Hi, we need a solenoid valve manifold for people who build small packaging and assembly machines. Today they pipe and wire every valve separately, and it takes them far too long. I want one unit with ten stations on one air supply, one exhaust, one data line and one power cable. Each valve runs one double-acting cylinder. The first build has seven valves, with three stations closed off for later, and later builds will want other numbers of stations. A fitter must be able to swap a valve without undoing tubes or cables, and to shift a valve by hand when there's no current. When current goes, a valve must return to rest. Plan for 20,000 manifolds a year.

Air is 2 to 7 bar, dry, filtered to 5 micrometres and not oiled. The unit must survive a 10 bar test without leaking to the outside. The largest cylinder has a 40 mm bore and moves at 0.5 m/s on 5 bar. Tubes push in: two of 8 mm per station, 10 mm for supply and exhaust. Data is RS-485 on five-pin B-coded M12 connectors, male in and female out. Power is 24 V DC on a four-pin A-coded male M12, with separate feeds for logic and valves, so that an emergency stop drops the valves but leaves the unit on the network. With ten valves pulling in together it may take 10 W.

It goes on a flat plate with M5 bolts, close to the cylinders, at 0 to 45 °C, and it gets hosed down, so aim for IP65. The space is 280 mm long, 130 mm deep and 65 mm high, with fittings and connectors but without the tubes and cables. Some will ride on a moving gantry, so keep it under 1.8 kg.

**Design reasoning**

**What the numbers ask for**

A 40 mm cylinder at 0.5 m/s swallows 1,257 mm² × 500 mm/s = 0.63 litres a second at line pressure. The valve must shift and return at 2 bar, where air gives little force, and also at 7 bar, where it presses the seals harder against the bore. Ten valves on 10 W leave less than 1 W each. The 10 bar test loads every joint that holds air.

**Ten stations in 280 mm**

Two 8 mm fittings side by side, with 13 mm collars, would need at least 26 mm per station. Ten stations would take 260 mm, and the ends, control unit and connectors need another 92 mm. That is too long, so the fittings stand one above the other and the pitch is 16 mm.

The body could be one long moulding or a stack. One moulding can't be cored: at every station the work ducts cross the shared passages, and would trap a 160 mm core. It would also fix the number of stations. I choose ten equal station blocks between two end blocks. Other lengths need only other tie rods and more or fewer blocks.

Supply, two exhausts and a wireway run through the stack. A chamber under each end block's cover joins the exhausts. The blocks are PBT with 30% glass. Aluminium would weigh about 1.8 times as much for the same shape, which counts on a gantry.

**Holding the stack shut**

At 10 bar the supply gallery, measured to its seal line, pushes the blocks apart with 632 mm² × 1.0 MPa = 632 N. Three 4.5 mm steel rods with M3 end screws clamp them. At 0.45 N m each screw gives about 0.45 / (0.2 × 0.003) = 750 N, so the clamp is 2,250 N. The resin faces meet solidly, and groove depth alone sets the gasket: a 1.5 mm bead in a 1.2 mm groove is squeezed 20%.

**Moving a spool on less than a watt**

A magnet could push the spool directly. For 5 N across a 3 mm stroke, a 4.8 mm pole needs about 0.83 T and 2,000 ampere-turns. A coil that fits the pitch gives 24 V / 830 ohms × 5,320 turns = 154. So the magnet only opens a small pilot valve with 0.25 mm of lift, and air moves the spool.

The pilot's 0.4 mm nozzle has a 0.65 mm seat. At 7 bar, air lifts the rubber closure with 0.33 mm² × 0.7 MPa = 0.23 N, against a spring of 0.30 N. The coil takes 24² / 830 = 0.69 W to pull in. After 30 ms the station board lowers the current to 16 mA, or 0.38 W from the supply.

**Shifting at 2 bar, returning at 7**

A 10 mm piston pushes the spool one way. A spring strong enough to return it against the estimated 8 N of seal friction at 7 bar would use up half of the piston's 15.7 N at 2 bar. Instead, supply air passes through the spool to its 5 mm nose and helps a light spring, so the return force grows with pressure as friction does.

At 2 bar the shift starts with 15.7 − 3.9 − 2.3 = 9.5 N, and the return with 3.9 + 3.0 = 6.9 N. I estimate friction there at about 6 N and 4.5 N. The seals are tall and narrow, stand 0.09 mm proud of the bore and climb 30 degree ramps into each land.

The narrowest place in the main path is the 0.73 mm gap between spool collar and land: 0.73 × π × 6.5 = 15 mm². The largest cylinder's air passes it at 42 m/s.

**A bore that cannot have draft**

The spool's ports span 24 mm. A moulded bore with 0.5 degrees of draft would open by 0.2 mm per side over that length, more than the seals' 0.09 mm. The valve body is therefore die-cast aluminium A380, with the bore reamed. Spool and end cap are turned from 6061 aluminium, and piston and bore plug from acetal. The cast chambers leave only faces, bores, ramps and threads to machine.

**Water outside, air inside**

The coil, its yoke and its terminal pins are moulded into a PBT pilot housing. The pilot's exhaust returns through a brass tube to the valve body and leaves by the common exhaust, so the valve has no vent to the room. The hand override is a stainless pin in the housing's back, sealed by an O-ring. It pushes the piston directly, so it needs no current.

**Plugging in a valve**

Five air slots, a pilot supply hole and a two-pin feeder join each valve to its block. Two M3 screws hold it, and tubes and cables stay where they are. A spare station gets a die-cast plate, screwed into the same two inserts, with a post that closes the feeder. Power and data pass from board to board through ten contacts. The control unit at the far end carries the M12 connectors and the RS-485 board, and the valve feed is to be kept apart from the logic feed.

**Processes at 20,000 a year**

This means 200,000 station blocks and 140,000 valves, which pays for hard tools.
- Blocks, covers, housings and bobbin: injection moulding, with draft and thick places cored out.
- Valve body and blanking plate: die casting, then paint with the seal faces masked.
- Yoke: a progressive die. Pole plate: pressed and sintered.
- Pilot screw and override pin: cold heading.
- Gaskets, spool seals and closures: compression moulding.
- Plunger, core and nozzle: turning. The plunger is ground to length with its closures in.

Bought parts include push-in cartridges, O-rings, lip seals, M3 screws, inserts, sealing balls, light pipes and connectors.

**Order of assembly**

Coils are wound, fitted with core and yoke, and overmoulded. Valves are built and closed with their pilots. The rods are fixed to the head block, the stations are stacked onto them from the far end, and the end block closes the stack. Gaskets, valves and blanking plates follow, then covers, control unit and label. Each unit is leak-tested and cycled.

**Check against the brief**

- Stations: met. There are ten, with seven valves and three plates; other counts need other rods.
- Valve swap: met, by two screws, once the air is dumped.
- Hand shift: met in travel, 3.2 mm of pin for 3 mm of spool. The force is to be tested: at 7 bar I estimate 13.7 N of air, 5.9 N of springs and 8 N of friction, 28 N in all.
- Return without current: to be tested with air on. With the air also off it is missed: the spring is weaker than the seals' grip, and a spool may stay shifted until supply returns, when it could start a cylinder the wrong way. Before release the spool spring must become strong enough to return the spool alone, against the grip measured without air and after days of standing, and the piston must grow, and the valve body with it, if the shift at 2 bar then lacks force. The model still has the light spring and the 10 mm piston.
- 2 to 7 bar: to be tested. Seal friction is only estimated, and a crest slightly too high would use up the margin at the low end. The air isn't oiled, so a lasting grease must be chosen and wear tested.
- 10 bar test: to be tested. The clamp is 3.6 times the air's separating force in total, and about 2.4 times at the most loaded rod, but the squeezed gasket takes part of that margin, and creep and cold, which shrink the resin more than the rods, may take the rest: the clamp left at 0 °C must be worked out before release. The pilot closure may lift, since 0.33 N exceeds its 0.30 N spring, and that air can shift the spool on its way to the exhaust. The plunger spring must be stronger, and the magnet checked against it.
- 40 mm cylinder at 0.5 m/s: to be tested. All stations share one supply, so several large cylinders moving together will slow down; the buyer must say how many do, so that the pressure drop can be worked out.
- Tubes and M12 connectors: met. Both end blocks have supply and exhaust fittings, and the pair that isn't piped would leave supply and exhaust open. Two nylon plugs, 10 mm thick and 30 mm long, must therefore be packed with each unit; they aren't in the model yet. They go 21 mm deep and stand out 9 mm, which makes the unit 127 mm deep there.
- Emergency stop: the power connector has pins for separate feeds, but the boards' circuits are still to be drawn, then tested.
- 10 W: coils take 6.9 W and I allow 2 W for the boards, about 9 W at 20 °C. At 0 °C and 26.4 V it is 10 × 26.4² / 765 + 2 = 11.1 W, so the station boards must also cap the pull-in current; to be measured.
- Space: met, at 252 × 118 × 58 mm over connectors, fittings and screw heads, and 127 mm deep with the two plugs in, within 280 × 130 × 65 mm.
- Mounting: met, by four M5 holes on 100 × 210 mm; the bolts may be tightened to 1.5 N m at most.
- Mass: about 1.4 kg estimated, to be weighed.
- Gantry: not shown. At 7 bar 0.07 N keeps the 2.3 g plunger shut, so about 30 m/s² along it could open the pilot; the buyer must give the acceleration.
- 0 to 45 °C: to be tested. I estimate the magnet at 0.57 N with a 60 °C coil and 21.6 V, against the 0.30 N spring.
- IP65: to be tested.

design.py (build123d, millimetres) builds the pieces and their assembly, and ends with product, the parts list, where each made piece names the folder of its shop programs. Its other words: bodies: what moves as one, the first standing still; joins: how the copies of a body hold; joints: a tree, each at 0 in the pose drawn; after: joints that move first; stops: copies that meet at the end of a range; springs: their two ends; order: each copy with the way it comes from, and how far; show: about six seconds of the product at work; stands: false if it is held, hung or bolted down; mounted: what a wall, door or bench holds; yearly: how many are made in a year; spec: the ratings, loads, sizes and flows of such a product. Part 1 of 2:

FILE: design.py
"""Ten-station plug-in manifold with seven pilot-operated 5/2 solenoid valves and three blanked stations.

Blocks, bodies, covers and gaskets share one datum: x from the port face, z from the sole, y from their own mid-plane.
"""
from math import hypot, sqrt

from build123d import *


# ---- The stack
LENGTH, PITCH, STATIONS = 110, 16, 10
VALVE_AT, BLANK_AT = (0, 1, 2, 6, 7, 8, 9), (3, 4, 5)
TOP = 53.5  # valves and covers end level
DRAFT, WALL, EDGE_R = 0.5, 2.5, 0.5
M3_CLEAR, HEAD_BORE = 3.4, 6.4
INSERT_D, INSERT_L, TIP_ROOM = 4, 5, 0.9  # knurled inserts, drawn plain
RODS = [(21.3, 4), (65, 31), (105, 4)]
ROD_D, ROD_HOLE, ROD_TAP, ROD_DRILL = 4.5, 4.8, 8, 10
ROD_SEAT, ROD_FLOOR, ROD_DRAW = 5, 9, 1.5  # below the outer face, and the gap that outlasts the twelve blocks' tolerances
FLAT_WASHER, LOCK_WASHER, GLAND_WASHER = (6, 3.2, 0.5), (5.6, 3.1, 1), (6, 2.7, 0.5)  # outside, bore, thickness; drawn flat

# ---- Gaskets: a bead squeezed 20% in a groove filled to 83%
BEAD_W, BEAD_H, GROOVE_W, GROOVE_H, LAND = 1, 1.5, 1.5, 1.2, 1.6
CORD, RING_GROOVE, FACE_CORD = 1, 1.3, 1.5  # O-rings
LEAD_IN = 0.25  # every edge that a seal passes has a ramp this deep
LEAD_L = LEAD_IN * sqrt(3)

# ---- Galleries through the stack, as (x, z) of the bead round each
EXHAUST_A = [(19, 8), (34, 8), (34, 31), (26.5, 31), (26.5, 26), (19, 26)]
SUPPLY = [(34, 2), (73, 2), (73, 26), (65, 26), (65, 10), (46, 10), (46, 26), (34, 26)]
EXHAUST_B = [(46, 10), (65, 10), (65, 26), (46, 26)]
WIREWAY = [(73, 8), (108, 8), (108, 26), (73, 26)]
GALLERIES = [EXHAUST_A, SUPPLY, EXHAUST_B, WIREWAY]
ROOF = EXHAUST_B[2][1] - LAND

# ---- Valve face: ports 5, 4, 1, 2, 3 in a row, then pilot supply and feeder
DECK, STEP_X, STEP_Z = 34.5, 74, 28
PORT_X, PORT_PITCH, PORT_W, PORT_L = 40, 6, 2.8, 8
PORTS = EA_X, A_X, _, B_X, EB_X = [PORT_X + k * PORT_PITCH for k in range(-2, 3)]
MOUNT_Y = 6
MOUNTS = [(21.5, MOUNT_Y), (58.5, -MOUNT_Y)]
BOSS_R, BOSS_Z, BOSS_PLAY = 3.6, 27.8, 0.15  # each insert's boss is also a spigot
PILOT_X, PILOT_D, PILOT_SEAL_D, PILOT_SEAL_H = 70, 2, 5.8, 1.15
FEED_X, FEED_SLOT, FEED_PAD, FEED_RECESS = 103.5, (5.5, 8.1), (7.6, 10.2), (8.2, 10.8)
SHROUD, SHROUD_BORE, SHROUD_Z = (5, 7.6), (3.1, 5.7), 18.3  # it enters the slot 5 before the pins meet the feeder

# ---- Push-in cartridges: tube (ISO 14743), then body, collar, stand-out and tube depth, which no standard fixes
MAIN, WORK = (10, 15, 15, 6.2, 21), (8, 12.5, 13, 5, 18.5)
MAIN_Z, WORK_Z = (12.3, 31.3), (10, 25)
SEAT_L, CARTRIDGE_L, CARTRIDGE_RING = 17.5, 16.5, 14.5
SEAT_STEP, SEAT_CONE = 0.3, (12.3, 13.3)  # the ring passes mouth and U-pin slot freely, and is squeezed by a cone behind them
CLIP_X, CLIP_SLOT = 11, 1.4
CLIP_WIRE, CLIP_BITE, CLIP_MOUTH, CLIP_TAIL = 1.2, 1, 2.1, 5.5  # the legs end this far below the lower port's axis
DUCT_D, DUCT_WALL, DUCTS = 5.6, 1.3, [(B_X, 10), (A_X, 22.5)]  # cartridge to riser
STATION_CORING = [(25.5, 32, 2, 4.4), (75, 87, 2.5, 6), (89, 100.5, 2.5, 6)]
DECK_CORING, DECK_CORING_H = [(19, 23, -4.5, 2.5), (57.2, 61.2, -2.5, 4.5)], 7
FLANK_CORING, FLANK_CORING_H = [(1.5, 8.5, 16.3, 18.7), (13.5, 16.5, 16.3, 18.7), (68.8, 72.4, 28, 32)], 4

# ---- End blocks
END_W, END_H, END_R, PAD_Z = 20, 44, 0.8, 44.8
FOOT_W, FOOT_H, FOOT_HOLE, FOOT_INSET = 10, 12, 5.3, 5  # M5 bolts, 1.5 N m at most
ROD_POCKET = (100.8, 108.6, 0.85, 7.5)
CLIP_WINDOWS, MARK_DEPTH = [(16.4, 27.4), (35.2, 40)], 0.3
DIMPLE, DIMPLE_D, DIMPLE_EYE = (74.7, 30), 6.2, 2.8
PANEL, LABEL, LABEL_R, LABEL_T = (60.4, 68.9, 16, 21.2), (80.4, 107, 12.7, 31.1), 1.2, 0.1
MAIN_DUCT, FLOOR_RIB = (11, 8), (52, 54.5, 2, 10)  # the rib ties the supply gallery's floor
CROSSOVER, CROSSOVER_Z, WELLS = (26, 68, -5.7, 5.7), 36.5, [(26, 32.4), (47.6, 60)]
END_CORING = [(36, 44.5, 27.6, 34), (69.8, 76, 27.6, 36.5), (78, 92, 27.6, 41.5), (94, 107.5, 27.6, 41.5), (74.6, 89.5, 9.6, ROOF),
              (91.5, 106.4, 9.6, ROOF), (75, 82, 2.5, 6), (84, 91, 2.5, 6), (93, 99, 2.5, 6)]
PAD_CORING = [((x0, x1, y, y + 4), depth) for x0, x1, depth in ((13.8, 22.2, 4.5), (19, 22.2, 8.5), (71.8, 76.5, 6.5))
              for y in (-7.5, 3.5)]  # shallow over the cartridge's seat
SOLE_CORING = [((25.5, 33, -8.5, 6), 6.3), ((1.5, 16.8, -8, 8), 2.8), ((2, 8.5, -10.8, -7.4), 7)]
FRONT_CORING, FRONT_CORING_Y, FRONT_CORING_D = [(21.8, 17), (40.3, 8.5)], 6, 4  # height and depth
FOOT_CORING = [(10, 16)] + [(27 + 12 * k, 37 + 12 * k) for k in range(6)]
COVER_X, COVER_SCREWS, COVER_SEAT, COVER_ARROW = (9.5, 83.5), (20.5, 73.5), 51, 29.7

# ---- Valve body
BODY_X, NECK_X, SEAM_X, BODY_W, NECK_W = 6, 75.5, 83.5, 15.7, 12
RELIEF_W, RELIEF_H, SWELL_H, MOUNT_SEAT, MOUNT_HOLE = 6.8, 1, 0.8, 50, 3.2
TAG_POCKET, TAG_DEPTH = (9, 12, -2.4, 2.4), 0.6
LEG_X, LEG_Z, SHOULDER = STEP_X + 0.5, STEP_Z + 0.3, 43.5  # the flange that carries the pilot
STOCK, CORE_DRAFT = 0.3, 1
CHAMBER_W, CHAMBER_L, CHAMBER_Z, CHAMBER_GAP = 4, 9.6, 51, 3.56  # the last is their width at the bore
BODY_CORING, CORING_Z = [(7.5, 10, -5.5, 5.5), (12, 17, -5.5, 5.5), (18.5, 23.7, -5.5, 3), (56.3, 60.5, -3, 5.5), (62.2, 66.5, -5.5, 1)], 40.5

# ---- Spool and piston
# Supply air passes through the spool to its nose, and returns it together with the spring
# From 0.15 to 0.7 MPa, 6.5 to 39 N start the shift and 6 to 17 N the return; the seals break out at 5 to 13 N and 4 to 8 N
AXIS_Z, BORE, PISTON_BORE, NOSE_BORE, STROKE = 46.5, 6.5, 10, 5, 3
SPOOL_X, SPOOL_L, SPOOL_D, SPOOL_ROOT, SPOOL_GROOVE, COLLAR = 22.5, 33.5, 6.4, 3.7, 1.1, 1.05
RINGS = [PORT_X + STROKE / 2 - SPOOL_X + k * PORT_PITCH + j * STROKE / 2 for k in (-1, 1) for j in (-1, 1)]  # mid-land or mid-chamber
SEAL_D, SEAL_BORE, SEAL_W = 6.55, 3.5, 0.9  # stretched onto the root, its crest stands 0.09 proud of the bore
SEAL_CREST, SEAL_TAPER = 0.15, 1  # the crest's radius, and the height over which the flanks narrow to it
SPOOL_NOSE, SPOOL_NOSE_L, NOSE_GROOVE = 4.85, 3.5, (0.7, 2.7)
NECKS = [(SPOOL_NOSE_L, RINGS[0] - COLLAR), (RINGS[1] + COLLAR, RINGS[2] - COLLAR), (RINGS[3] + COLLAR, SPOOL_L)]
SPOOL_DUCT, SPOOL_DUCT_L, SPOOL_INLET, SPOOL_INLET_AT = 1.5, 17.3, 1, 16.7
CUPS = {"Piston cup": (PISTON_BORE, 7, 2), "Nose cup": (NOSE_BORE, 3, 1.6)}  # lip seals: bore, root and length
PISTON_PLAY, PISTON_T, PISTON_GROOVE, STEM_D = 0.1, 4.4, 2.4, 5
PLUG_T, PLUG_ROOT, PLUG_STEM, PLUG_STEM_D = 3.5, 8.4, 4, 7.5
PLUG_RIM = PISTON_BORE + 2 * LEAD_IN - 0.1  # a cone, shut in between the bore's lead-in and the pilot housing
PISTON_X = SEAM_X - PLUG_T - PLUG_STEM
PISTON_L = PISTON_X - SPOOL_X - SPOOL_L
PISTON_STOP = PISTON_X - PISTON_T - STROKE
STEM_ROOM, STEM_ROOM_X = 8.5, 63  # open along the spool to port 3
LEAD_INS = [(SEAM_X, PISTON_BORE), (STEM_ROOM_X, BORE)]
RAMPS = [(x - way * CHAMBER_GAP / 2, way) for x in PORTS for way in (1, -1)][2:]  # the edges that a seal passes, and the way that each faces
CAP_D, CAP_PITCH, CAP_THREAD, CAP_TAP, CAP_DRILL, CAP_SLOT = 8, 0.75, 4.5, 6.5, 8, 1.5
CAP_L, CAP_FLOOR, CAP_NECK, CAP_SLEEVE, CAP_SEAT = 20, 7, 7, 6.45, (4.8, 1)
SPOOL_SPRING = dict(wire=0.35, outer=4.4, active_coils=9, free_length=20, fitted_length=SPOOL_X - BODY_X - CAP_FLOOR)  # 2.3 to 3 N

PUSH_D, PUSH_COLLAR, PUSH_COLLAR_T, PUSH_GAP, PUSH_END = 2.5, 4.4, 1, 0.2, 109.5
PUSH_ROOM, PUSH_STOP, PUSH_HOLE, PUSH_GLAND, PUSH_GLAND_L = 5, 95, 2.7, 4.1, 2.2
PUSH_SEAT = PUSH_STOP - PUSH_COLLAR_T
PUSH_SPRING = dict(wire=0.35, outer=4, active_coils=9, free_length=17, fitted_length=PUSH_SEAT - SEAM_X)  # 2 to 2.9 N

# ---- Pilot: 3/2, shut at rest, 24 V, 0.7 W to pull in and 0.4 W to hold; the housing is moulded over the whole coil
COIL_Z, LIFT, ORIFICE, NOZZLE_BORE = 36.5, 0.25, 0.4, 0.8
ROOM_D, ROOM_L, GLAND_D, GLAND_L = 7, 7, 8, 1.7
ROOM_X, CROSS_X, CROSS_D, BALL_D = SEAM_X - ROOM_L, 78.4, 2.45, 2.5
NOZZLE_D, NOZZLE_L, NOZZLE_RIM, NOZZLE_H, NOZZLE_TIP = 2.02, 2.5, 3, 1, 0.65  # 0.7 MPa lifts the closure with 0.23 N at most
NOZZLE_FOOT, NOZZLE_LEAD = 1.6, 0.15  # it is pressed by the flat round the cone, until the rim seats
POLE_T, POLE_D, POLE_HOLE, POLE_GRIP = 3.5, 10.6, 6.6, 0.04  # the yoke's legs are sprung onto it
TUBE_D, TUBE_BORE, NOSE_L, CHEEK, CHEEK_D = 6.5, 5, 2.2, 0.8, 11.4
# The thickest enamel fills 70% of the window. Pull 0.94 N; at 60 C and 21.6 V 0.57 N, and 0.39 N with 0.1 more gap
COIL_D, COIL_L, COIL_TURNS, COIL_WIRE, COIL_OHMS, VOLTS = 11.2, 14.7, 5320, 0.063, 830, 24
HOLD_AMPS = 0.016  # 30 ms after switching on, the station board lowers the current to this
COIL_X = SEAM_X + POLE_T + CHEEK
COIL_END = COIL_X + COIL_L
BOBBIN_END = COIL_END + CHEEK
LUG_W, LUG_Z, LEAD_SLOT = 5.4, (30.2, 32.7), (0.3, 0.8)  # the rear cheek carries the pins, and has a slot for the inner lead
PIN_SWAGE, PIN_TOP, LEAD_W, WRAP_D, WRAP_L = (1.1, 0.5), 32.2, 0.2, 1.3, 1  # the pins are moulded in, and hold by a swaged flat
CLOSURE_D, CLOSURE_T, CLOSURE_DENT = 1.6, 0.8, 0.05
PLUNGER_X = ROOM_X + NOZZLE_H - CLOSURE_DENT
PLUNGER_D, PLUNGER_L, PLUNGER_RIM, PLUNGER_LIP = 4.8, 16.5, 6.4, 0.5  # pilot air leaves round it
VENT_TIP, VENT_FOOT, VENT_H = 0.65, 0.85, 0.1  # the core's raised seat: 0.7 MPa holds the closure on it with 0.23 N at most
CORE_X = PLUNGER_X + PLUNGER_L + LIFT - VENT_H
CORE_D, CORE_ROOT, CORE_RING, CORE_RIM, CORE_LIP, CORE_VENT = 4.8, 3.5, 6, 6.6, 0.6, (0.5, 1.55)
CORE_L, CORE_SEAT_L, CORE_PIN, CORE_PIN_L = BOBBIN_END - CORE_X, 1.5, 3.1, 0.9
CORE_END = BOBBIN_END + CORE_LIP + CORE_PIN_L
YOKE_T, YOKE_W, YOKE_H, YOKE_HOLE = 0.8, 13.6, 6, 3.2
YOKE_END = BOBBIN_END + CORE_LIP + YOKE_T
PILOT_SPRING = dict(wire=0.3, outer=5.9, active_coils=3, free_length=5.6,
                    fitted_length=SEAM_X - NOSE_L - PLUNGER_X - PLUNGER_LIP)  # 0.3 to 0.34 N
# The pilot's exhaust comes back from the core through a tube, and runs through the body to the stem's room
RETURN_Y, RETURN_RISE, RETURN_D, RETURN_WALL, RETURN_GRIP = 5.4, 4.3, 1.5, 0.25, 3
RETURN_R = hypot(RETURN_Y, RETURN_RISE) / 2
RETURN_HOLE, RETURN_END, RETURN_GLAND, RETURN_CROSS = 1.7, 64.6, 3.1, (65.7, 4.2)
PILOT_SCREWS, PILOT_TAP, PILOT_DRILL = [(-5.7, COIL_Z + 5), (5.7, COIL_Z - 5)], 6.5, 10
SCREW_D, SCREW_PITCH, SCREW_L, SCREW_THREAD, SCREW_SHANK = 2, 0.4, 32, 8, 1.74
SCREW_HEAD, SCREW_HEAD_H, SCREW_KEY, SCREW_KEY_H = 3.8, 1.6, 1.5, 1
HOOD_CORING, HOOD_CORING_L = (-6.2, -1.8, 30, 38.6), 3.6
RIB_X, RIB_PITCH, RIB_GAP, RIB_GAPS, RIB_WEB, RIB_BARREL = 92, 3, 1.9, 4, 2, 9

# ---- Boards and connectors
BOARD_Z, BOARD_T, BOARD = 13.8, 1.6, (74.9, 106.1, -7.75, 6.75)
BOARD_TOP = BOARD_Z + BOARD_T
RAIL, RAIL_PLAY, RAIL_L = 1.2, 0.15, 15
LAMP_Y, LAMP_Z, LAMP_D, LAMP_L = 5.2, 18.2, 2, 7.5  # light pipes in each station's back and in the serial lid
LAMP_REACH = LAMP_L - 0.8  # from the outer face to the middle of the bevel, which stands over the LED
BUS_X, BUS_PITCH, BUS_WAYS, BUS_PIN, BUS_TAIL, BUS_HOLE = 81.2, 2, 5, 0.5, 2.8, 0.8
SOCKET_Y, PLUG_Y = 0.6, 4.6  # the middles of their two rows of pads
FEED_PITCH, FEED_PIN, FEED_PIN_L, FEED_H, FEED_HOLE = 2.54, 0.64, 13, 8.5, 1

# ---- Serial unit; y from the head block's outer face
UNIT_X, UNIT_Z, UNIT_EAVES, UNIT_CROWN, UNIT_R = (27, 91.5), 1, 55.6, 58, 5.5
UNIT_L, LID_T = 26, 4
UNIT_SCREWS, COLUMN_R = [(x, z) for x in (31, 87.5) for z in (5.5, 39)], 4.9
LID_SCREWS = [(44, 53.5), (74.5, 53.5), (sum(UNIT_X) / 2, 5.5)]  # into the housing, so that no screw is over 34 from the next
UNIT_PEGS, PEG_D, PEG_L = [(60, 40), (31, 14)], 2.5, 1.5  # they locate the housing on the head block, clear of its galleries
UNIT_CORING = [(23.5, 27.5, 36, 42), (29.5, 34, 26, 35.5)]  # in the head block
UNIT_WINDOW, TONGUE_W = (75, 87.4, 12, 20.5), 11.6
M12_PITCH, M12_RISE, M12_TAILS = 21.5, 9, UNIT_L - 6  # M12 x 1, IEC 61076-2-101
M12_SHELL, M12_FLAT = 15, 1  # the female's outer thread, and what the two flats take off each shell
M12_X, M12_PINS = [sum(UNIT_X) / 2 + k * M12_PITCH for k in (-1, 0, 1)], (5, 5, 4)  # bus in and out, B-coded; power, A-coded
STATUS_X = M12_X[2] - M12_PITCH / 2

O_RINGS = {"Plug ring": (8, CORD), "Bobbin ring": (TUBE_D, CORD), "Core ring": (CORE_ROOT, CORD), "Override ring": (PUSH_D, CORD),
           "Exhaust tube ring": (RETURN_D, CORD), "Pilot supply ring": (2.5, FACE_CORD), "Main ring": (13, CORD),
           "Work ring": (10.5, CORD)}  # bore and cord
HEAD_Y = END_W + STATIONS * PITCH + END_W / 2
UNIT_Y = HEAD_Y + END_W / 2
ROD_L = UNIT_Y - 2 * ROD_FLOOR - ROD_DRAW
UP = (Align.CENTER, Align.CENTER, Align.MIN)
DOWN = (Align.CENTER, Align.CENTER, Align.MAX)


# ---- Sketch planes and shapes
def level(z):
    return Plane.XY.offset(z)


def side(y):
    """Sketches in (x, z); extrudes toward -y."""
    return Plane.XZ.offset(-y)


def across(x):
    """Sketches in (y, z); extrudes toward +x."""
    return Plane.YZ.offset(x)


def span(u0, u1, v0, v1, r=0, mode=Mode.ADD):
    """A rectangle given by its edges."""
    with Locations(((u0 + u1) / 2, (v0 + v1) / 2)):
        return RectangleRounded(u1 - u0, v1 - v0, r, mode=mode) if r else Rectangle(u1 - u0, v1 - v0, mode=mode)


def around(u0, u1, v0, v1):
    """The line of the bead that seals an opening."""
    return [(u0 - LAND, v0 - LAND), (u1 + LAND, v0 - LAND), (u1 + LAND, v1 + LAND), (u0 - LAND, v1 + LAND)]


def cell(points, grow, r=0):
    with BuildSketch() as shape:
        Polygon(*points, align=None)
        offset(amount=grow, kind=Kind.INTERSECTION)
        if r:
            fillet(shape.vertices(), r)
    return shape.sketch


def beads(loops, width):
    with BuildSketch() as net:
        add([cell(loop, width / 2) for loop in loops])
        fillet(net.vertices(), EDGE_R + width / 2)
        add([cell(loop, -width / 2, EDGE_R) for loop in loops], mode=Mode.SUBTRACT)
    return net.sketch


def turned(*steps):
    """A solid round z from (diameter, from, to) steps."""
    with BuildPart() as piece:
        with BuildSketch(Plane.XZ):
            for d, start, end in steps:
                span(0, d / 2, start, end)
        revolve(axis=Axis.Z)
    return piece.part


def along_x(x, z, y=0, way=1):
    return Location((x, y, z), (0, 90 * way, 0))


def along_y(x, y, z, way=1):
    return Location((x, y, z), (-90 * way, 0, 0))


def insert_hole():
    return turned((INSERT_D, -INSERT_L, 0), (M3_CLEAR, -INSERT_L - TIP_ROOM, 0))


def lead_in(d):
    """Cuts the ramp at the mouth of a bore that lies below the origin."""
    Cone(d / 2, d / 2 + LEAD_IN, LEAD_L, align=DOWN, mode=Mode.SUBTRACT)


def relief(x, y, mode=Mode.SUBTRACT):
    """The hollow in a flank that clears the neighbour's screw."""
    with Locations(Location((x, y), 0 if y < 0 else 180)):
        Trapezoid(RELIEF_W, RELIEF_H, 50, align=(Align.CENTER, Align.MIN), mode=mode)


def clip_reach(cartridge):
    """From a cartridge's axis to the middle of a U-pin's leg."""
    return cartridge[1] / 2 - CLIP_BITE + CLIP_WIRE / 2


VALVE_LOOPS = [around(x - PORT_W / 2, x + PORT_W / 2, -PORT_L / 2, PORT_L / 2) for x in PORTS]


# ---- Blocks
def cartridge_seat(cartridge):
    seal, guide = cartridge[1] / 2, cartridge[1] / 2 + SEAT_STEP
    with BuildPart() as seat:
        with BuildSketch(Plane.XZ):
            Polygon((0, 0), (guide + 0.11, 0), (guide, SEAT_CONE[0]), (seal, SEAT_CONE[1]), (seal, SEAT_L), (0, SEAT_L), align=None)
        revolve(axis=Axis.Z)
    return seat.part


def lamp_hole():
    return along_x(LENGTH, LAMP_Z, LAMP_Y) * turned((LAMP_D + 0.1, WIREWAY[1][0] - LAND - 0.2 - LENGTH, PITCH))


def clip_slot(cartridge, top, bottom):
    with BuildPart() as slot:
        with BuildSketch(level(top)):
            with Locations((CLIP_X, 0)):
                Rectangle(CLIP_MOUTH, 2 * clip_reach(cartridge) + CLIP_MOUTH)
        extrude(amount=bottom - top, taper=DRAFT)
    return slot.part


def station_risers():
    """All that opens into a station's top."""
    floors = [DUCTS[1][1] + DUCT_D / 2 + 1, DUCTS[1][1] - DUCT_D / 2 - 0.2, ROOF - 0.5, DUCTS[0][1] - DUCT_D / 2 - 0.2, ROOF - 0.5]
    with BuildPart() as risers:
        for x, floor in zip(PORTS, floors):
            with BuildSketch(level(DECK)):
                span(x - PORT_W / 2, x + PORT_W / 2, -PORT_L / 2, PORT_L / 2, EDGE_R)
            extrude(amount=floor - DECK, taper=DRAFT)
        with BuildSketch(level(DECK)):
            add(beads(VALVE_LOOPS, GROOVE_W))
        extrude(amount=-GROOVE_H)
        with BuildSketch(level(DECK)):
            for pocket in DECK_CORING:
                span(*pocket, 0.8)
        extrude(amount=-DECK_CORING_H, taper=DRAFT)
        with Locations((PILOT_X, 0, DECK)):
            add(turned((PILOT_SEAL_D, -PILOT_SEAL_H, 0), (PILOT_D, ROOF - 0.5 - DECK, 0)))
        with Locations(*[(x, y, DECK) for x, y in MOUNTS]):
            add(insert_hole())
        with Locations((FEED_X, 0, STEP_Z)):
            Box(*FEED_RECESS, GROOVE_H, align=DOWN)
        with BuildSketch(level(ROOF - 0.9)):
            with Locations((FEED_X, 0)):
                Rectangle(*FEED_SLOT)
        extrude(amount=STEP_Z - ROOF, taper=-DRAFT)
        add(clip_slot(WORK, DECK, WORK_Z[0] - CLIP_TAIL))
    return risers.part


def station_ports():
    with BuildPart() as ports:
        for z, (x, duct_z) in zip(WORK_Z, DUCTS):
            with Locations(along_x(0, z)):
                add(cartridge_seat(WORK))
            with Locations(along_x(SEAT_L, duct_z)):
                Cone(DUCT_D / 2, DUCT_D / 2 - 0.25, x - SEAT_L, align=UP)
    return ports.part


def make_station_block():
    half = PITCH / 2
    with BuildPart() as block:
        with BuildSketch(side(0)):
            span(0, STEP_X, 0, DECK)
            span(0, LENGTH, 0, STEP_Z)
        extrude(amount=half)
        draft([f for f in block.faces() if f.normal_at().X > 0.9 or f.normal_at().Z < -0.9], side(0), DRAFT)
        with BuildSketch(side(-half)):
            add([cell(gallery, -LAND, 0.8) for gallery in GALLERIES])
            for window in STATION_CORING:
                span(*window, 0.8)
            with Locations(*RODS):
                Circle(ROD_HOLE / 2 + 0.05)
        extrude(amount=-half, taper=DRAFT, mode=Mode.SUBTRACT)
        with BuildSketch(side(-half)):
            for pocket in FLANK_CORING:
                span(*pocket, 0.8)
        extrude(amount=-FLANK_CORING_H, taper=DRAFT, mode=Mode.SUBTRACT)
        # The work ducts and their risers cross the galleries in the mid-plane; air passes on both sides of them,
        # and the lower one ties the supply gallery's floor
        for x, foot in ((B_X, SUPPLY[0][1]), (A_X, DUCTS[1][1] - DUCT_D / 2 - DUCT_WALL - 0.3)):
            with BuildSketch(side(0)):
                span(x - PORT_W, x + PORT_W, foot, DECK - 2, 0.8)
            extrude(amount=PORT_L / 2 + DUCT_WALL, taper=DRAFT)
        mirror(about=Plane.XZ)
        for x, z in DUCTS:
            with Locations(along_x(SEAT_L, z)):
                Cylinder(DUCT_D / 2 + DUCT_WALL, x - SEAT_L, align=UP)
        with Locations(along_y(RODS[0][0], 0, RODS[0][1])):
            Cylinder(ROD_HOLE / 2 - 0.05, PITCH, mode=Mode.SUBTRACT)
        # Rails for the board, their groove shut at the far end
        with BuildSketch(side(0)):
            with Locations(*[(x, BOARD_Z + BOARD_T / 2) for x in (BOARD[0] - 0.3, BOARD[1] + 0.3)]):
                Rectangle(2 * RAIL, BOARD_T + 2 * RAIL + 0.6)
        extrude(amount=half, both=True, taper=DRAFT)
        add(board_groove(), mode=Mode.SUBTRACT)
        for x, y in MOUNTS:
            with Locations((x, y, BOSS_Z)):
                Cylinder(BOSS_R, DECK - BOSS_Z, align=UP)
            with Locations((x, y - PITCH * y / MOUNT_Y, BOSS_Z - BOSS_PLAY)):
                Cylinder(BOSS_R + BOSS_PLAY, DECK, align=UP, mode=Mode.SUBTRACT)
        with BuildSketch(side(-half)):
            add(beads(GALLERIES, GROOVE_W))
        extrude(amount=-GROOVE_H, mode=Mode.SUBTRACT)
        for hollow in (station_ports(), station_risers(), lamp_hole()):
            add(hollow, mode=Mode.SUBTRACT)
    return block.part


def board_groove():
    with BuildPart() as groove:
        with BuildSketch(across(BOARD[0] - RAIL_PLAY)):
            with Locations(Location((-PITCH / 2, BOARD_Z + BOARD_T / 2), -90)):
                Trapezoid(BOARD_T + 4 * RAIL_PLAY, RAIL_L, 90 - DRAFT, align=(Align.CENTER, Align.MIN))
        extrude(amount=BOARD[1] - BOARD[0] + 2 * RAIL_PLAY)
    return groove.part


def end_crossover():
    """All that opens into an end block's top: the chamber that ties the two exhausts, inserts and U-pin slot."""
    with BuildPart() as chamber:
        with BuildSketch(level(PAD_Z)):
            span(*CROSSOVER, 1)
        extrude(amount=CROSSOVER_Z - PAD_Z, taper=DRAFT)
        with BuildSketch(level(CROSSOVER_Z)):
            for x0, x1 in WELLS:
                span(x0 + 0.3, x1 - 0.3, CROSSOVER[2] + 0.3, CROSSOVER[3] - 0.3, 1)
        extrude(amount=ROOF - 0.5 - CROSSOVER_Z, taper=DRAFT)
        with BuildSketch(level(PAD_Z)):
            add(beads([around(*CROSSOVER)], GROOVE_W))
        extrude(amount=-GROOVE_H)
        for pocket, depth in PAD_CORING:
            with BuildSketch(level(PAD_Z)):
                span(*pocket, 0.8)
            extrude(amount=-depth, taper=DRAFT)
        with Locations(*[(x, 0, PAD_Z) for x in COVER_SCREWS]):
            add(insert_hole())
        add(clip_slot(MAIN, PAD_Z, MAIN_Z[0] - CLIP_TAIL))
    return chamber.part


def end_ports():
    """Supply below, exhaust above."""
    with BuildPart() as ports:
        for z, x in zip(MAIN_Z, (A_X + LAND + 1, EA_X)):
            with Locations(along_x(0, z)):
                add(cartridge_seat(MAIN))
            with BuildSketch(across(SEAT_L)):
                with Locations((0, z)):
                    SlotOverall(*MAIN_DUCT)
            extrude(amount=x - SEAT_L, taper=DRAFT)
        for z, depth in FRONT_CORING:
            with Locations(along_x(0, z, -FRONT_CORING_Y), along_x(0, z, FRONT_CORING_Y)):
                Cone(FRONT_CORING_D / 2, FRONT_CORING_D / 2 - 0.2, depth, align=UP)
    return ports.part


def foot_hollows():
    middle = -(END_W + FOOT_W) / 2
    with BuildPart() as hollows:
        with BuildSketch():
            for x0, x1 in FOOT_CORING:
                span(x0, x1, middle - FOOT_W / 2 + WALL, -END_W / 2 - 0.5, 1)
        extrude(amount=FOOT_H - WALL, taper=DRAFT)
        for pocket, depth in SOLE_CORING:
            with BuildSketch():
                span(*pocket, 1)
            extrude(amount=depth, taper=DRAFT)
        with Locations((FOOT_INSET, middle), (LENGTH - FOOT_INSET, middle)):
            Cone(FOOT_HOLE / 2 + 0.2, FOOT_HOLE / 2, FOOT_H, align=UP)
    return hollows.part


def screw_wells():
    with BuildPart() as wells:
        with BuildSketch(side(-END_W / 2 - FOOT_W)):
            with Locations(*RODS[:2]):
                Circle(HEAD_BORE / 2)
            span(*ROD_POCKET, 1.2)
        extrude(amount=-FOOT_W - ROD_SEAT, taper=DRAFT)
    return wells.part


def supply_block(boss_x, socket_x):
    """What both end blocks share; the face toward the stations is +y."""
    half = END_W / 2
    toe = -half - FOOT_W
    with BuildPart() as block:
        with BuildSketch(across(0)):
            span(-half, half, 0, END_H)
            span(toe, half, 0, FOOT_H)
        extrude(amount=LENGTH)
        draft(block.faces().sort_by(Axis.X)[-1], side(half), DRAFT)
        draft(block.faces().filter_by(Axis.Z).sort_by(Axis.Z)[1], side(-half), DRAFT)
        fillet([e for e in block.edges() if e.center().Y < half - 1 and e.center().Z > 1 and not e.is_interior], END_R)
        with BuildSketch(side(half)):
            span(*COVER_X, END_H - 1, PAD_Z)
        extrude(amount=END_W)
        # Blind ends of the galleries, and coring
        with BuildSketch(side(half)):
            add([cell(gallery, -LAND, 0.8) for gallery in (SUPPLY, EXHAUST_B)])
            span(EXHAUST_A[0][0] + LAND + 0.2, A_X - LAND - 0.2, MAIN_Z[0] + MAIN_DUCT[1] / 2 + 2, ROOF - 0.2, 0.8)
            span(*FLOOR_RIB, mode=Mode.SUBTRACT)
            for pocket in END_CORING:
                span(*pocket, 0.8)
        extrude(amount=END_W - WALL, taper=DRAFT, mode=Mode.SUBTRACT)
        with BuildSketch(side(half)):
            add(cell(EXHAUST_A, -LAND, 0.8))
        extrude(amount=WALL, mode=Mode.SUBTRACT)
        with Locations((boss_x, half - PITCH / 2 + MOUNT_Y, BOSS_Z)):
            Cylinder(BOSS_R, DECK - BOSS_Z, align=UP)
        with Locations((socket_x, half + PITCH / 2 - MOUNT_Y, BOSS_Z - BOSS_PLAY)):
            Cylinder(BOSS_R + BOSS_PLAY, DECK - BOSS_Z + 2 * BOSS_PLAY, align=UP, mode=Mode.SUBTRACT)
        with BuildSketch(level(DECK)):
            relief(socket_x, half, Mode.ADD)
        extrude(amount=PAD_Z - DECK, mode=Mode.SUBTRACT)
        # Tie rods and their screws
        with BuildSketch(side(half)):
            with Locations(*RODS):
                Circle(ROD_HOLE / 2 + 0.05)
        extrude(amount=END_W - ROD_FLOOR, taper=DRAFT, mode=Mode.SUBTRACT)
        with BuildSketch(side(ROD_SEAT - half)):
            with Locations(*RODS):
                Circle(M3_CLEAR / 2)
        extrude(amount=ROD_SEAT - ROD_FLOOR, mode=Mode.SUBTRACT)
        # Outer face: windows onto the U-pin, sunk panel and dimple
        with BuildSketch(side(-half)):
            for z0, z1 in CLIP_WINDOWS:
                span(CLIP_X - CLIP_SLOT / 2, CLIP_X + CLIP_SLOT / 2, z0, z1)
        extrude(amount=-WALL + 0.2, mode=Mode.SUBTRACT)
        with BuildSketch(side(-half)):
            span(CLIP_X - CLIP_SLOT / 2, CLIP_X + CLIP_SLOT / 2, CLIP_WINDOWS[0][1], CLIP_WINDOWS[1][0])
            span(*PANEL)
            with Locations(DIMPLE):
                Circle(DIMPLE_D / 2)
        extrude(amount=-MARK_DEPTH, mode=Mode.SUBTRACT)
        with Locations(along_y(DIMPLE[0], -half, DIMPLE[1])):
            Cylinder(DIMPLE_EYE / 2, 2 * MARK_DEPTH, align=UP, mode=Mode.SUBTRACT)
        for hollow in (screw_wells(), end_ports(), end_crossover(), foot_hollows()):
            add(hollow, mode=Mode.SUBTRACT)
    return block.part


def make_end_block():
    return supply_block(MOUNTS[0][0], MOUNTS[1][0])


def make_head_block():
    """The far end block, which carries the serial unit between its two feet."""
    half = END_W / 2
    with BuildPart() as block:
        add(supply_block(MOUNTS[1][0], MOUNTS[0][0]))
        with BuildSketch(side(-half - FOOT_W)):
            span(UNIT_X[0] - 0.6, FOOT_CORING[-1][1] + 0.6, -1, FOOT_H + 1)
        extrude(amount=-FOOT_W, taper=DRAFT, mode=Mode.SUBTRACT)
        boss_l = INSERT_L + TIP_ROOM + 1.3  # four bosses for the serial unit's inserts
        with BuildSketch(level(ROOF - 0.7)):
            span(CROSSOVER[0] - 1, UNIT_SCREWS[1][0] + BOSS_R, WALL - half - 0.5, boss_l - half, 1)
        extrude(amount=UNIT_SCREWS[1][1] + BOSS_R - ROOF + 0.7, taper=DRAFT)
        with BuildSketch(level(SOLE_CORING[0][1] + 0.5)):
            span(SOLE_CORING[0][0][0] - 0.5, SOLE_CORING[0][0][1] + 0.5, 0.5 - half, boss_l - half)
        extrude(amount=-SOLE_CORING[0][1] - 0.5, taper=DRAFT)
        with BuildSketch(side(1 - half)):
            with Locations(*UNIT_SCREWS[2:]):
                Circle(BOSS_R + 0.3)
        extrude(amount=1 - boss_l, taper=DRAFT)
        with Locations(*[along_y(x, -half, z, -1) for x, z in UNIT_SCREWS]):
            add(insert_hole(), mode=Mode.SUBTRACT)
        with BuildSketch(side(-half)):
            for pocket in UNIT_CORING:
                span(*pocket, 0.8)
            with Locations(*UNIT_PEGS):
                Circle(PEG_D / 2 + 0.1)
        extrude(amount=0.2 - WALL, taper=DRAFT, mode=Mode.SUBTRACT)
        with BuildSketch(side(half)):
            span(*UNIT_WINDOW, 0.8)
        extrude(amount=END_W, taper=DRAFT, mode=Mode.SUBTRACT)
        with BuildSketch(side(-half)):
            add(beads([around(*UNIT_WINDOW)], GROOVE_W))
        extrude(amount=-GROOVE_H, mode=Mode.SUBTRACT)
        with BuildSketch(side(half)):
            add(beads(GALLERIES, GROOVE_W))
        extrude(amount=GROOVE_H, mode=Mode.SUBTRACT)
        mirror(about=Plane.XZ, mode=Mode.REPLACE)
    return block.part


def make_cover():
    half = END_W / 2 - 0.1
    with BuildPart() as cover:
        with BuildSketch(level(PAD_Z)):
            span(*COVER_X, -half, half, 0.8)
            relief(MOUNTS[0][0], -half)
            relief(MOUNTS[1][0], half)
        extrude(amount=TOP - PAD_Z)
        draft(cover.faces().filter_by(Axis.Z, reverse=True), level(PAD_Z), DRAFT)
        fillet(cover.edges().group_by(Axis.Z)[-1], 0.4)
        with BuildSketch(level(PAD_Z)):  # ribbed underside
            with Locations(((CROSSOVER[0] + CROSSOVER[1]) / 2, 0)), GridLocations(10.8, 0, 4, 1):
                RectangleRounded(9.2, 12.6, 1)
            span(CLIP_X + 1.5, COVER_SCREWS[0] - 4.7, WALL - half, half - WALL, 1)
            span(COVER_SCREWS[1] + 4.7, COVER_X[1] - 2, WALL - half, half - WALL, 1)
            with Locations(*[(x, y) for x in COVER_SCREWS for y in (-6, 6)]):
                RectangleRounded(5, 2.4, 1)
        extrude(amount=TOP - PAD_Z - WALL, taper=DRAFT, mode=Mode.SUBTRACT)
        with Locations(*[(x, 0, TOP) for x in COVER_SCREWS]):
            CounterBoreHole(M3_CLEAR / 2, HEAD_BORE / 2, TOP - COVER_SEAT)
        with BuildSketch(level(TOP)):
            with Locations((COVER_ARROW, 0)):
                RegularPolygon(1.8, 3, rotation=90)
        extrude(amount=-MARK_DEPTH, mode=Mode.SUBTRACT)
    return cover.part


def make_label():
    with BuildPart() as label:
        with BuildSketch():
            span(*LABEL, LABEL_R)
        extrude(amount=LABEL_T)
    return label.part


def make_tie_rod():
    with BuildPart() as rod:
        Cylinder(ROD_D / 2, ROD_L, align=UP)
        with Locations(Location(), Location((0, 0, ROD_L), (180, 0, 0))):
            add(turned((3, 0, ROD_TAP), (2.5, 0, ROD_DRILL)), mode=Mode.SUBTRACT)
    return rod.part


CLIP_R, CLIP_SUNK = 2, 0.9
WORK_CLIP_L, MAIN_CLIP_L = (top - CLIP_SUNK - z[0] + CLIP_TAIL for top, z in ((DECK, WORK_Z), (PAD_Z, MAIN_Z)))


def make_u_pin(cartridge, length):
    reach = clip_reach(cartridge)
    with BuildPart() as pin:
        with BuildLine(Plane.YZ):
            FilletPolyline((-reach, 0), (-reach, length), (reach, length), (reach, 0), radius=CLIP_R)
        with BuildSketch():
            with Locations((0, -reach)):
                Circle(CLIP_WIRE / 2)
        sweep()
    return pin.part


# ---- Gaskets, at their free height
def make_gasket(loops):
    with BuildPart() as gasket:
        with BuildSketch():
            add(beads(loops, BEAD_W))
        extrude(amount=BEAD_H)
    return gasket.part


def make_feeder_gasket():
    with BuildPart() as gasket:
        with BuildSketch():
            RectangleRounded(*FEED_PAD, EDGE_R + BEAD_W)
            RectangleRounded(*[size - 2 * BEAD_W for size in FEED_PAD], EDGE_R, mode=Mode.SUBTRACT)
        extrude(amount=BEAD_H)
    return gasket.part


# ---- Main valve
def valve_outline(end):
    """Seen from above: it swells round its own screws and gives way to its neighbours'."""
    half = BODY_W / 2
    with BuildSketch() as outline:
        span(BODY_X, end, -half, half)
        for x, y in MOUNTS:
            way = y / MOUNT_Y
            relief(x, -way * half)
            with Locations(Location((x, way * half), 90 - 90 * way)):
                Trapezoid(RELIEF_W - 0.6, SWELL_H, 50, align=(Align.CENTER, Align.MIN))
    return outline.sketch


def body_cores():
    """The cast leads of the bore, from either end, and of the plunger's room."""
    with BuildPart() as cores:
        with Locations(along_x(BODY_X, AXIS_Z)):
            Cone(BORE / 2 - STOCK, BORE / 2 - 0.9, EA_X - CHAMBER_W / 4 - BODY_X, align=UP)
        with Locations(along_x(SEAM_X + STOCK, AXIS_Z, way=-1)):
            Cone(PISTON_BORE / 2 - STOCK, PISTON_BORE / 2 - 0.9, SEAM_X - PISTON_STOP, align=UP)
        with Locations(along_x(PISTON_STOP + STOCK, AXIS_Z, way=-1)):
            Cone(BORE / 2 - STOCK, BORE / 2 - 0.9, PISTON_STOP - EB_X - CHAMBER_W / 4, align=UP)
        with Locations(along_x(SEAM_X + STOCK, COIL_Z, way=-1)):
            Cone(ROOM_D / 2 - STOCK, ROOM_D / 2 - 0.7, ROOM_L, align=UP)
    return cores.part


def body_chambers():
    """Five chambers that ring the bore, and the coring beside them."""
    sole = level(DECK - STOCK)
    with BuildPart() as chambers:
        with BuildSketch(sole):
            with Locations(*[(x, 0) for x in PORTS]):
                RectangleRounded(CHAMBER_W, CHAMBER_L, 1.1)
        extrude(amount=CHAMBER_Z - sole.origin.Z, taper=CORE_DRAFT)
        with BuildSketch(level(CORING_Z)):
            for pocket in BODY_CORING:
                span(*pocket, 0.9)
        extrude(amount=sole.origin.Z - CORING_Z, taper=-2 * CORE_DRAFT)
        fillet(chambers.edges().filter_by_position(Axis.Z, CORING_Z, CHAMBER_Z).filter_by(Plane.XY), 0.6)
    return chambers.part


def make_valve_casting():
    sole, end = DECK - STOCK, SEAM_X + STOCK
    with BuildPart() as body:
        with BuildSketch(level(sole)):
            add(valve_outline(end))
        extrude(amount=TOP - sole)
        draft([f for f in body.faces() if abs(f.normal_at().Y) > 0.1], level(sole), DRAFT)
        with BuildSketch(level(TOP)):
            for way in (-1, 1):
                Polygon(*[(x, way * y) for x, y in ((NECK_X - 1, PITCH / 2 + 1), (NECK_X + 0.6, NECK_W / 2),
                                                    (end + 1, NECK_W / 2), (end + 1, PITCH / 2 + 1))][::way], align=None)
        extrude(amount=SHOULDER - TOP, taper=DRAFT, mode=Mode.SUBTRACT)
        with BuildSketch(level(sole)):
            span(LEG_X, end + 1, -BODY_W / 2, BODY_W / 2)
        extrude(amount=LEG_Z - sole, taper=CORE_DRAFT)
        split(bisect_by=across(end), keep=Keep.BOTTOM)
        with BuildSketch(level(TOP)):
            for x, y in MOUNTS:
                with Locations((x, y + 2 * y / MOUNT_Y)):
                    SlotCenterToCenter(4, HEAD_BORE, rotation=90)
        extrude(amount=MOUNT_SEAT - TOP, taper=2 * CORE_DRAFT, mode=Mode.SUBTRACT)
        with BuildSketch(level(TOP)):
            span(*TAG_POCKET)
        extrude(amount=-TAG_DEPTH, mode=Mode.SUBTRACT)
        add(body_chambers(), mode=Mode.SUBTRACT)
        add(body_cores(), mode=Mode.SUBTRACT)
    return body.part


def make_valve_body():
    with BuildPart() as body:
        add(make_valve_casting())
        with BuildSketch(level(DECK)):
            span(0, LEG_X, -PITCH, PITCH)
        extrude(amount=-STOCK, mode=Mode.SUBTRACT)
        split(bisect_by=across(SEAM_X), keep=Keep.BOTTOM)
        with Locations(along_x(0, AXIS_Z)):
            add(turned((CAP_D, 0, BODY_X + CAP_TAP), (CAP_D - CAP_PITCH, 0, BODY_X + CAP_DRILL), (BORE, 0, SEAM_X),
                       (STEM_ROOM, STEM_ROOM_X, SEAM_X), (PISTON_BORE, PISTON_STOP, SEAM_X)), mode=Mode.SUBTRACT)
        with Locations(along_x(0, COIL_Z)):
            add(turned((PILOT_D, PILOT_X, SEAM_X), (ROOM_D, ROOM_X, SEAM_X), (GLAND_D, SEAM_X - GLAND_L, SEAM_X)), mode=Mode.SUBTRACT)
        with Locations(*[along_x(SEAM_X, z, y) for y, z in PILOT_SCREWS]):
            add(turned((SCREW_D, -PILOT_TAP, 0), (SCREW_D - SCREW_PITCH, -PILOT_DRILL, 0)), mode=Mode.SUBTRACT)
        with Locations(along_x(0, COIL_Z + RETURN_RISE, RETURN_Y)):
            add(turned((RETURN_HOLE, RETURN_END, SEAM_X), (RETURN_GLAND, SEAM_X - GLAND_L, SEAM_X)), mode=Mode.SUBTRACT)
        for place, d in (*[(along_x(x, AXIS_Z), d) for x, d in LEAD_INS], (along_x(SEAM_X, COIL_Z), GLAND_D),
                         (along_x(SEAM_X, COIL_Z + RETURN_RISE, RETURN_Y), RETURN_GLAND)):
            with Locations(place):
                lead_in(d)
        with Locations(*[along_x(x - way * LEAD_L, AXIS_Z, way=way) for x, way in RAMPS]):
            Cone(BORE / 2, BORE / 2 + 2 * LEAD_IN, 2 * LEAD_L, align=UP, mode=Mode.SUBTRACT)
        # Pilot supply, the way from the pilot to the piston, and the pilot's exhaust into the stem's room
        for at, d, top in (((PILOT_X, 0), PILOT_D, COIL_Z + PILOT_D), ((CROSS_X, 0), CROSS_D, AXIS_Z), (RETURN_CROSS, CROSS_D, AXIS_Z)):
            with Locations(at):
                Cylinder(d / 2, top, align=UP, mode=Mode.SUBTRACT)
        with Locations(*MOUNTS):
            Cylinder(MOUNT_HOLE / 2, TOP, align=UP, mode=Mode.SUBTRACT)
    return body.part


def make_spool():
    with BuildPart() as spool:  # the tailstock's centre isn't drawn
        with BuildSketch(Plane.XZ):
            span(0, SPOOL_NOSE / 2, 0, SPOOL_NOSE_L)
            span(0, SPOOL_D / 2, SPOOL_NOSE_L, SPOOL_L)
            span(CUPS["Nose cup"][1] / 2, BORE, *NOSE_GROOVE, mode=Mode.SUBTRACT)
            for start, end in NECKS + [(z - SPOOL_GROOVE / 2, z + SPOOL_GROOVE / 2) for z in RINGS]:
                span(SPOOL_ROOT / 2, BORE, start, end, mode=Mode.SUBTRACT)
            span(0, SPOOL_DUCT / 2, 0, SPOOL_DUCT_L, mode=Mode.SUBTRACT)
        revolve(axis=Axis.Z)
        with Locations(along_x(0, SPOOL_INLET_AT)):
            Cylinder(SPOOL_INLET / 2, BORE, align=UP, mode=Mode.SUBTRACT)
    return spool.part


def make_spool_seal():
    """Tall and narrow: it sits too deep in its groove to be blown out, and rubs on a slim, round crest."""
    with BuildPart() as seal:
        with BuildSketch(Plane.XZ) as section:
            flank = [(SEAL_BORE / 2, SEAL_W / 2), (SEAL_D / 2 - SEAL_TAPER, SEAL_W / 2), (SEAL_D / 2, SEAL_CREST)]
            Polygon(*[(r, -z) for r, z in flank], *flank[::-1], align=None)
            fillet(section.vertices().group_by(Axis.X)[-1], SEAL_CREST)
        revolve(axis=Axis.Z)
    return seal.part


def make_piston():
    """Pushes the spool with its stem."""
    d, land = PISTON_BORE - 2 * PISTON_PLAY, (PISTON_T - PISTON_GROOVE) / 2
    return turned((d, 0, land), (CUPS["Piston cup"][1], 0, PISTON_T), (d, PISTON_T - land, PISTON_T), (STEM_D, 0, PISTON_L))


def make_bore_plug():
    """Shuts the bore, stops the piston with its stem, and seals the override pin; its rim takes the override spring's push."""
    d, land = PISTON_BORE - 2 * PISTON_PLAY, (PLUG_T - RING_GROOVE) / 2
    with BuildPart() as plug:
        add(turned((d, 0, land), (PLUG_ROOT, 0, PLUG_T), (d, PLUG_T - land, PLUG_T), (PLUG_STEM_D, 0, PLUG_T + PLUG_STEM)))
        Cone(PLUG_RIM / 2, d / 2, (PLUG_RIM - d) / 2 * LEAD_L / LEAD_IN, align=UP)
        add(turned((GLAND_WASHER[0] + 0.2, 0, GLAND_WASHER[2]), (PUSH_GLAND, 0, PUSH_GLAND_L)), mode=Mode.SUBTRACT)
        Hole(PUSH_HOLE / 2)
        with Locations(Location((0, 0, GLAND_WASHER[2]), (180, 0, 0))):
            lead_in(PUSH_GLAND)
    return plug.part


def make_override_pin():
    return turned((PUSH_D, PISTON_X + PUSH_GAP - PUSH_SEAT, PUSH_END - PUSH_SEAT), (PUSH_COLLAR, 0, PUSH_COLLAR_T))


def make_end_cap():
    """Screwed home against the body's step; its sleeve is the cylinder of the spool's nose."""
    with BuildPart() as cap:
        add(turned((CAP_D, 0, CAP_THREAD), (CAP_NECK, 0, CAP_DRILL), (CAP_SLEEVE, 0, CAP_L)))
        add(turned((CAP_SEAT[0], CAP_FLOOR, CAP_L), (NOSE_BORE, CAP_FLOOR + CAP_SEAT[1], CAP_L)), mode=Mode.SUBTRACT)
        Box(CAP_D, CAP_SLOT, CAP_SLOT, align=UP, mode=Mode.SUBTRACT)
        with Locations((0, 0, CAP_L)):
            lead_in(NOSE_BORE)
    return cap.part


def make_spring(wire, outer, fitted_length, **_):
    return make_sleeve(outer, outer - 2 * wire, fitted_length)


def make_sleeve(outer, bore, length, align=UP):
    with BuildPart() as sleeve:
        Cylinder(outer / 2, length, align=align)
        Hole(bore / 2)
    return sleeve.part


BLANK_T, BLANK_END, BLANK_PRESS = 7.2, LENGTH - 0.5, 0.07  # the post is longer by what the gasket lifts it
BLANK_KEY, BLANK_KEY_H = (LEG_X + 1, LEG_X + 3, -4, 4), 3  # hangs behind the step, and lands on the deck if the plate is turned round


def make_blanking_plate():
    """Shuts the ports and the feeder of a spare station."""
    with BuildPart() as plate:
        with BuildSketch(level(DECK)):
            add(valve_outline(BLANK_END))
        extrude(amount=BLANK_T)
        draft(plate.faces().filter_by(Axis.Z, reverse=True), level(DECK), 2 * CORE_DRAFT)
        with BuildSketch(level(DECK + BLANK_T)) as tray:
            span(BODY_X + 2, BLANK_END - 2, WALL - BODY_W / 2, BODY_W / 2 - WALL)
            with Locations(*MOUNTS):
                Rectangle(2 * BOSS_R, 2 * BOSS_R, mode=Mode.SUBTRACT)
            fillet(tray.vertices(), 1.4)
        extrude(amount=WALL - BLANK_T, taper=5, mode=Mode.SUBTRACT)
        fillet(plate.edges().filter_by_position(Axis.Z, DECK + WALL - 0.01, DECK + WALL + 0.01), 0.8)
        with BuildSketch(level(STEP_Z - BLANK_PRESS)):
            with Locations((FEED_X, 0)):
                RectangleRounded(*FEED_PAD, 1)
        extrude(amount=DECK - STEP_Z + BLANK_PRESS, taper=-2 * CORE_DRAFT)
        with BuildSketch(level(DECK)):
            span(*BLANK_KEY, 0.8)
        extrude(amount=-BLANK_KEY_H, taper=3 * CORE_DRAFT)
        sole = plate.faces().filter_by(Plane.XY).sort_by(SortBy.AREA)[-1]
        fillet([edge for wire in sole.inner_wires() for edge in wire.edges()], 0.8)
        with BuildSketch(level(DECK + WALL)):
            with Locations((FEED_X, 0)):
                RectangleRounded(FEED_PAD[0] - 3, FEED_PAD[1] - 3, 1.5)
        extrude(amount=STEP_Z - DECK, taper=5, mode=Mode.SUBTRACT)
        fillet(plate.edges().filter_by_position(Axis.Z, STEP_Z + WALL - 0.01, STEP_Z + WALL + 0.01), 0.8)
        with Locations(*[(x, y, DECK) for x, y in MOUNTS]):
            Cone(MOUNT_HOLE / 2 + 0.15, MOUNT_HOLE / 2, BLANK_T, align=UP, mode=Mode.SUBTRACT)
    return plate.part


# ---- Pilot valve
def make_nozzle():
    with BuildPart() as nozzle:
        with BuildSketch(Plane.XZ):
            span(0, NOZZLE_D / 2, -NOZZLE_L, 0)
            span(0, NOZZLE_RIM / 2, 0, NOZZLE_H / 2)
            Polygon((0, NOZZLE_H / 2), (NOZZLE_FOOT / 2, NOZZLE_H / 2), (NOZZLE_TIP / 2, NOZZLE_H), (0, NOZZLE_H), align=None)
        revolve(axis=Axis.Z)
        chamfer(nozzle.edges().sort_by(Axis.Z)[0], NOZZLE_LEAD)
        Hole(ORIFICE / 2)
        Cylinder(NOZZLE_BORE / 2, NOZZLE_L, align=DOWN, mode=Mode.SUBTRACT)
    return nozzle.part

def make_closure():
    """A rubber pad, bonded into each end of the plunger and ground flush: one shuts the nozzle, the other the core's vent."""
    return turned((CLOSURE_D, 0, CLOSURE_T))


def make_plunger():
    with BuildPart() as plunger:
        add(turned((PLUNGER_RIM, 0, PLUNGER_LIP), (PLUNGER_D, 0, PLUNGER_L)))
        with Locations((0, 0, 0), (0, 0, PLUNGER_L - CLOSURE_T)):
            Cylinder(CLOSURE_D / 2, CLOSURE_T, align=UP, mode=Mode.SUBTRACT)
    return plunger.part


def make_core():
    end = CORE_L + CORE_LIP + CORE_PIN_L
    with BuildPart() as core:
        add(turned((CORE_D, VENT_H, CORE_RING - RING_GROOVE / 2), (CORE_ROOT, VENT_H, CORE_L), (CORE_D, CORE_RING + RING_GROOVE / 2, CORE_L),
                   (CORE_RIM, CORE_L, CORE_L + CORE_LIP), (CORE_PIN, CORE_L, end)))
        Cone(VENT_TIP / 2, VENT_FOOT / 2, VENT_H, align=UP)
        add(turned((CORE_VENT[0], 0, end), (CORE_VENT[1], CORE_SEAT_L, end)), mode=Mode.SUBTRACT)
    return core.part


def make_bobbin():
    pins = coil_pins()
    with BuildPart() as bobbin:
        with Locations(along_x(0, COIL_Z)):
            add(turned((TUBE_D, SEAM_X - NOSE_L, BOBBIN_END), (CHEEK_D, COIL_X - CHEEK, COIL_X), (CHEEK_D, COIL_END, BOBBIN_END)))
            Cylinder(TUBE_BORE / 2, BOBBIN_END, align=UP, mode=Mode.SUBTRACT)
        with Locations(along_x(BOBBIN_END, COIL_Z)):
            lead_in(TUBE_BORE)
        with BuildSketch(across(COIL_END)):
            span(-LUG_W / 2, LUG_W / 2, *LUG_Z)
        extrude(amount=2 * (FEED_X - COIL_END))
        with Locations((COIL_END, 0, COIL_Z - TUBE_D / 2 - 0.1)):
            Box(2 * LEAD_SLOT[0], LEAD_SLOT[1], CHEEK_D, align=DOWN, mode=Mode.SUBTRACT)
        add(pins, mode=Mode.SUBTRACT)
    return bobbin.part


def make_winding():
    """The winder wraps its two ends round the pins below the lug, where they are dipped in solder."""
    drop = COIL_Z - LUG_Z[0]
    with BuildPart() as winding:
        Cylinder(COIL_D / 2, COIL_L, align=UP)
        for x, y in FEED_PADS:
            with BuildSketch(side(y)):  # the skeined leads are drawn square
                span(0, drop + LEAD_W, COIL_L - LEAD_W, COIL_L)
                span(drop, drop + LEAD_W, COIL_L - LEAD_W, x - COIL_X)
            extrude(amount=LEAD_W / 2, both=True)
            with Locations(along_x(drop, x - COIL_X, y)):
                Cylinder(WRAP_D / 2, WRAP_L, align=UP)
                Box(FEED_PIN, FEED_PIN, WRAP_L, align=UP, mode=Mode.SUBTRACT)
        Hole(TUBE_D / 2)
    return winding.part


def make_coil_pin():
    with BuildPart() as pin:
        Box(FEED_PIN, FEED_PIN, FEED_PIN_L, align=DOWN)
        with Locations((0, 0, (LUG_Z[0] - PIN_TOP) / 2)):
            Box(PIN_SWAGE[0], FEED_PIN, PIN_SWAGE[1])
    return pin.part


def coil_pins():
    return [Pos(x, y, PIN_TOP) * make_coil_pin() for x, y in FEED_PADS]


def make_exhaust_tube(bore=Mode.SUBTRACT):
    with BuildPart() as tube:
        with BuildLine(Plane((0, 0, COIL_Z), x_dir=(1, 0, 0), z_dir=(0, -RETURN_RISE, RETURN_Y))):
            Line((CORE_END - RETURN_GRIP, 0), (CORE_END, 0))
            CenterArc((CORE_END, RETURN_R), RETURN_R, -90, 180)
            Line((CORE_END, 2 * RETURN_R), (SEAM_X - RETURN_GRIP, 2 * RETURN_R))
        with BuildSketch(across(CORE_END - RETURN_GRIP)):
            with Locations((0, COIL_Z)):
                Circle(RETURN_D / 2)
                Circle(RETURN_D / 2 - RETURN_WALL, mode=bore)
        sweep()
    return tube.part
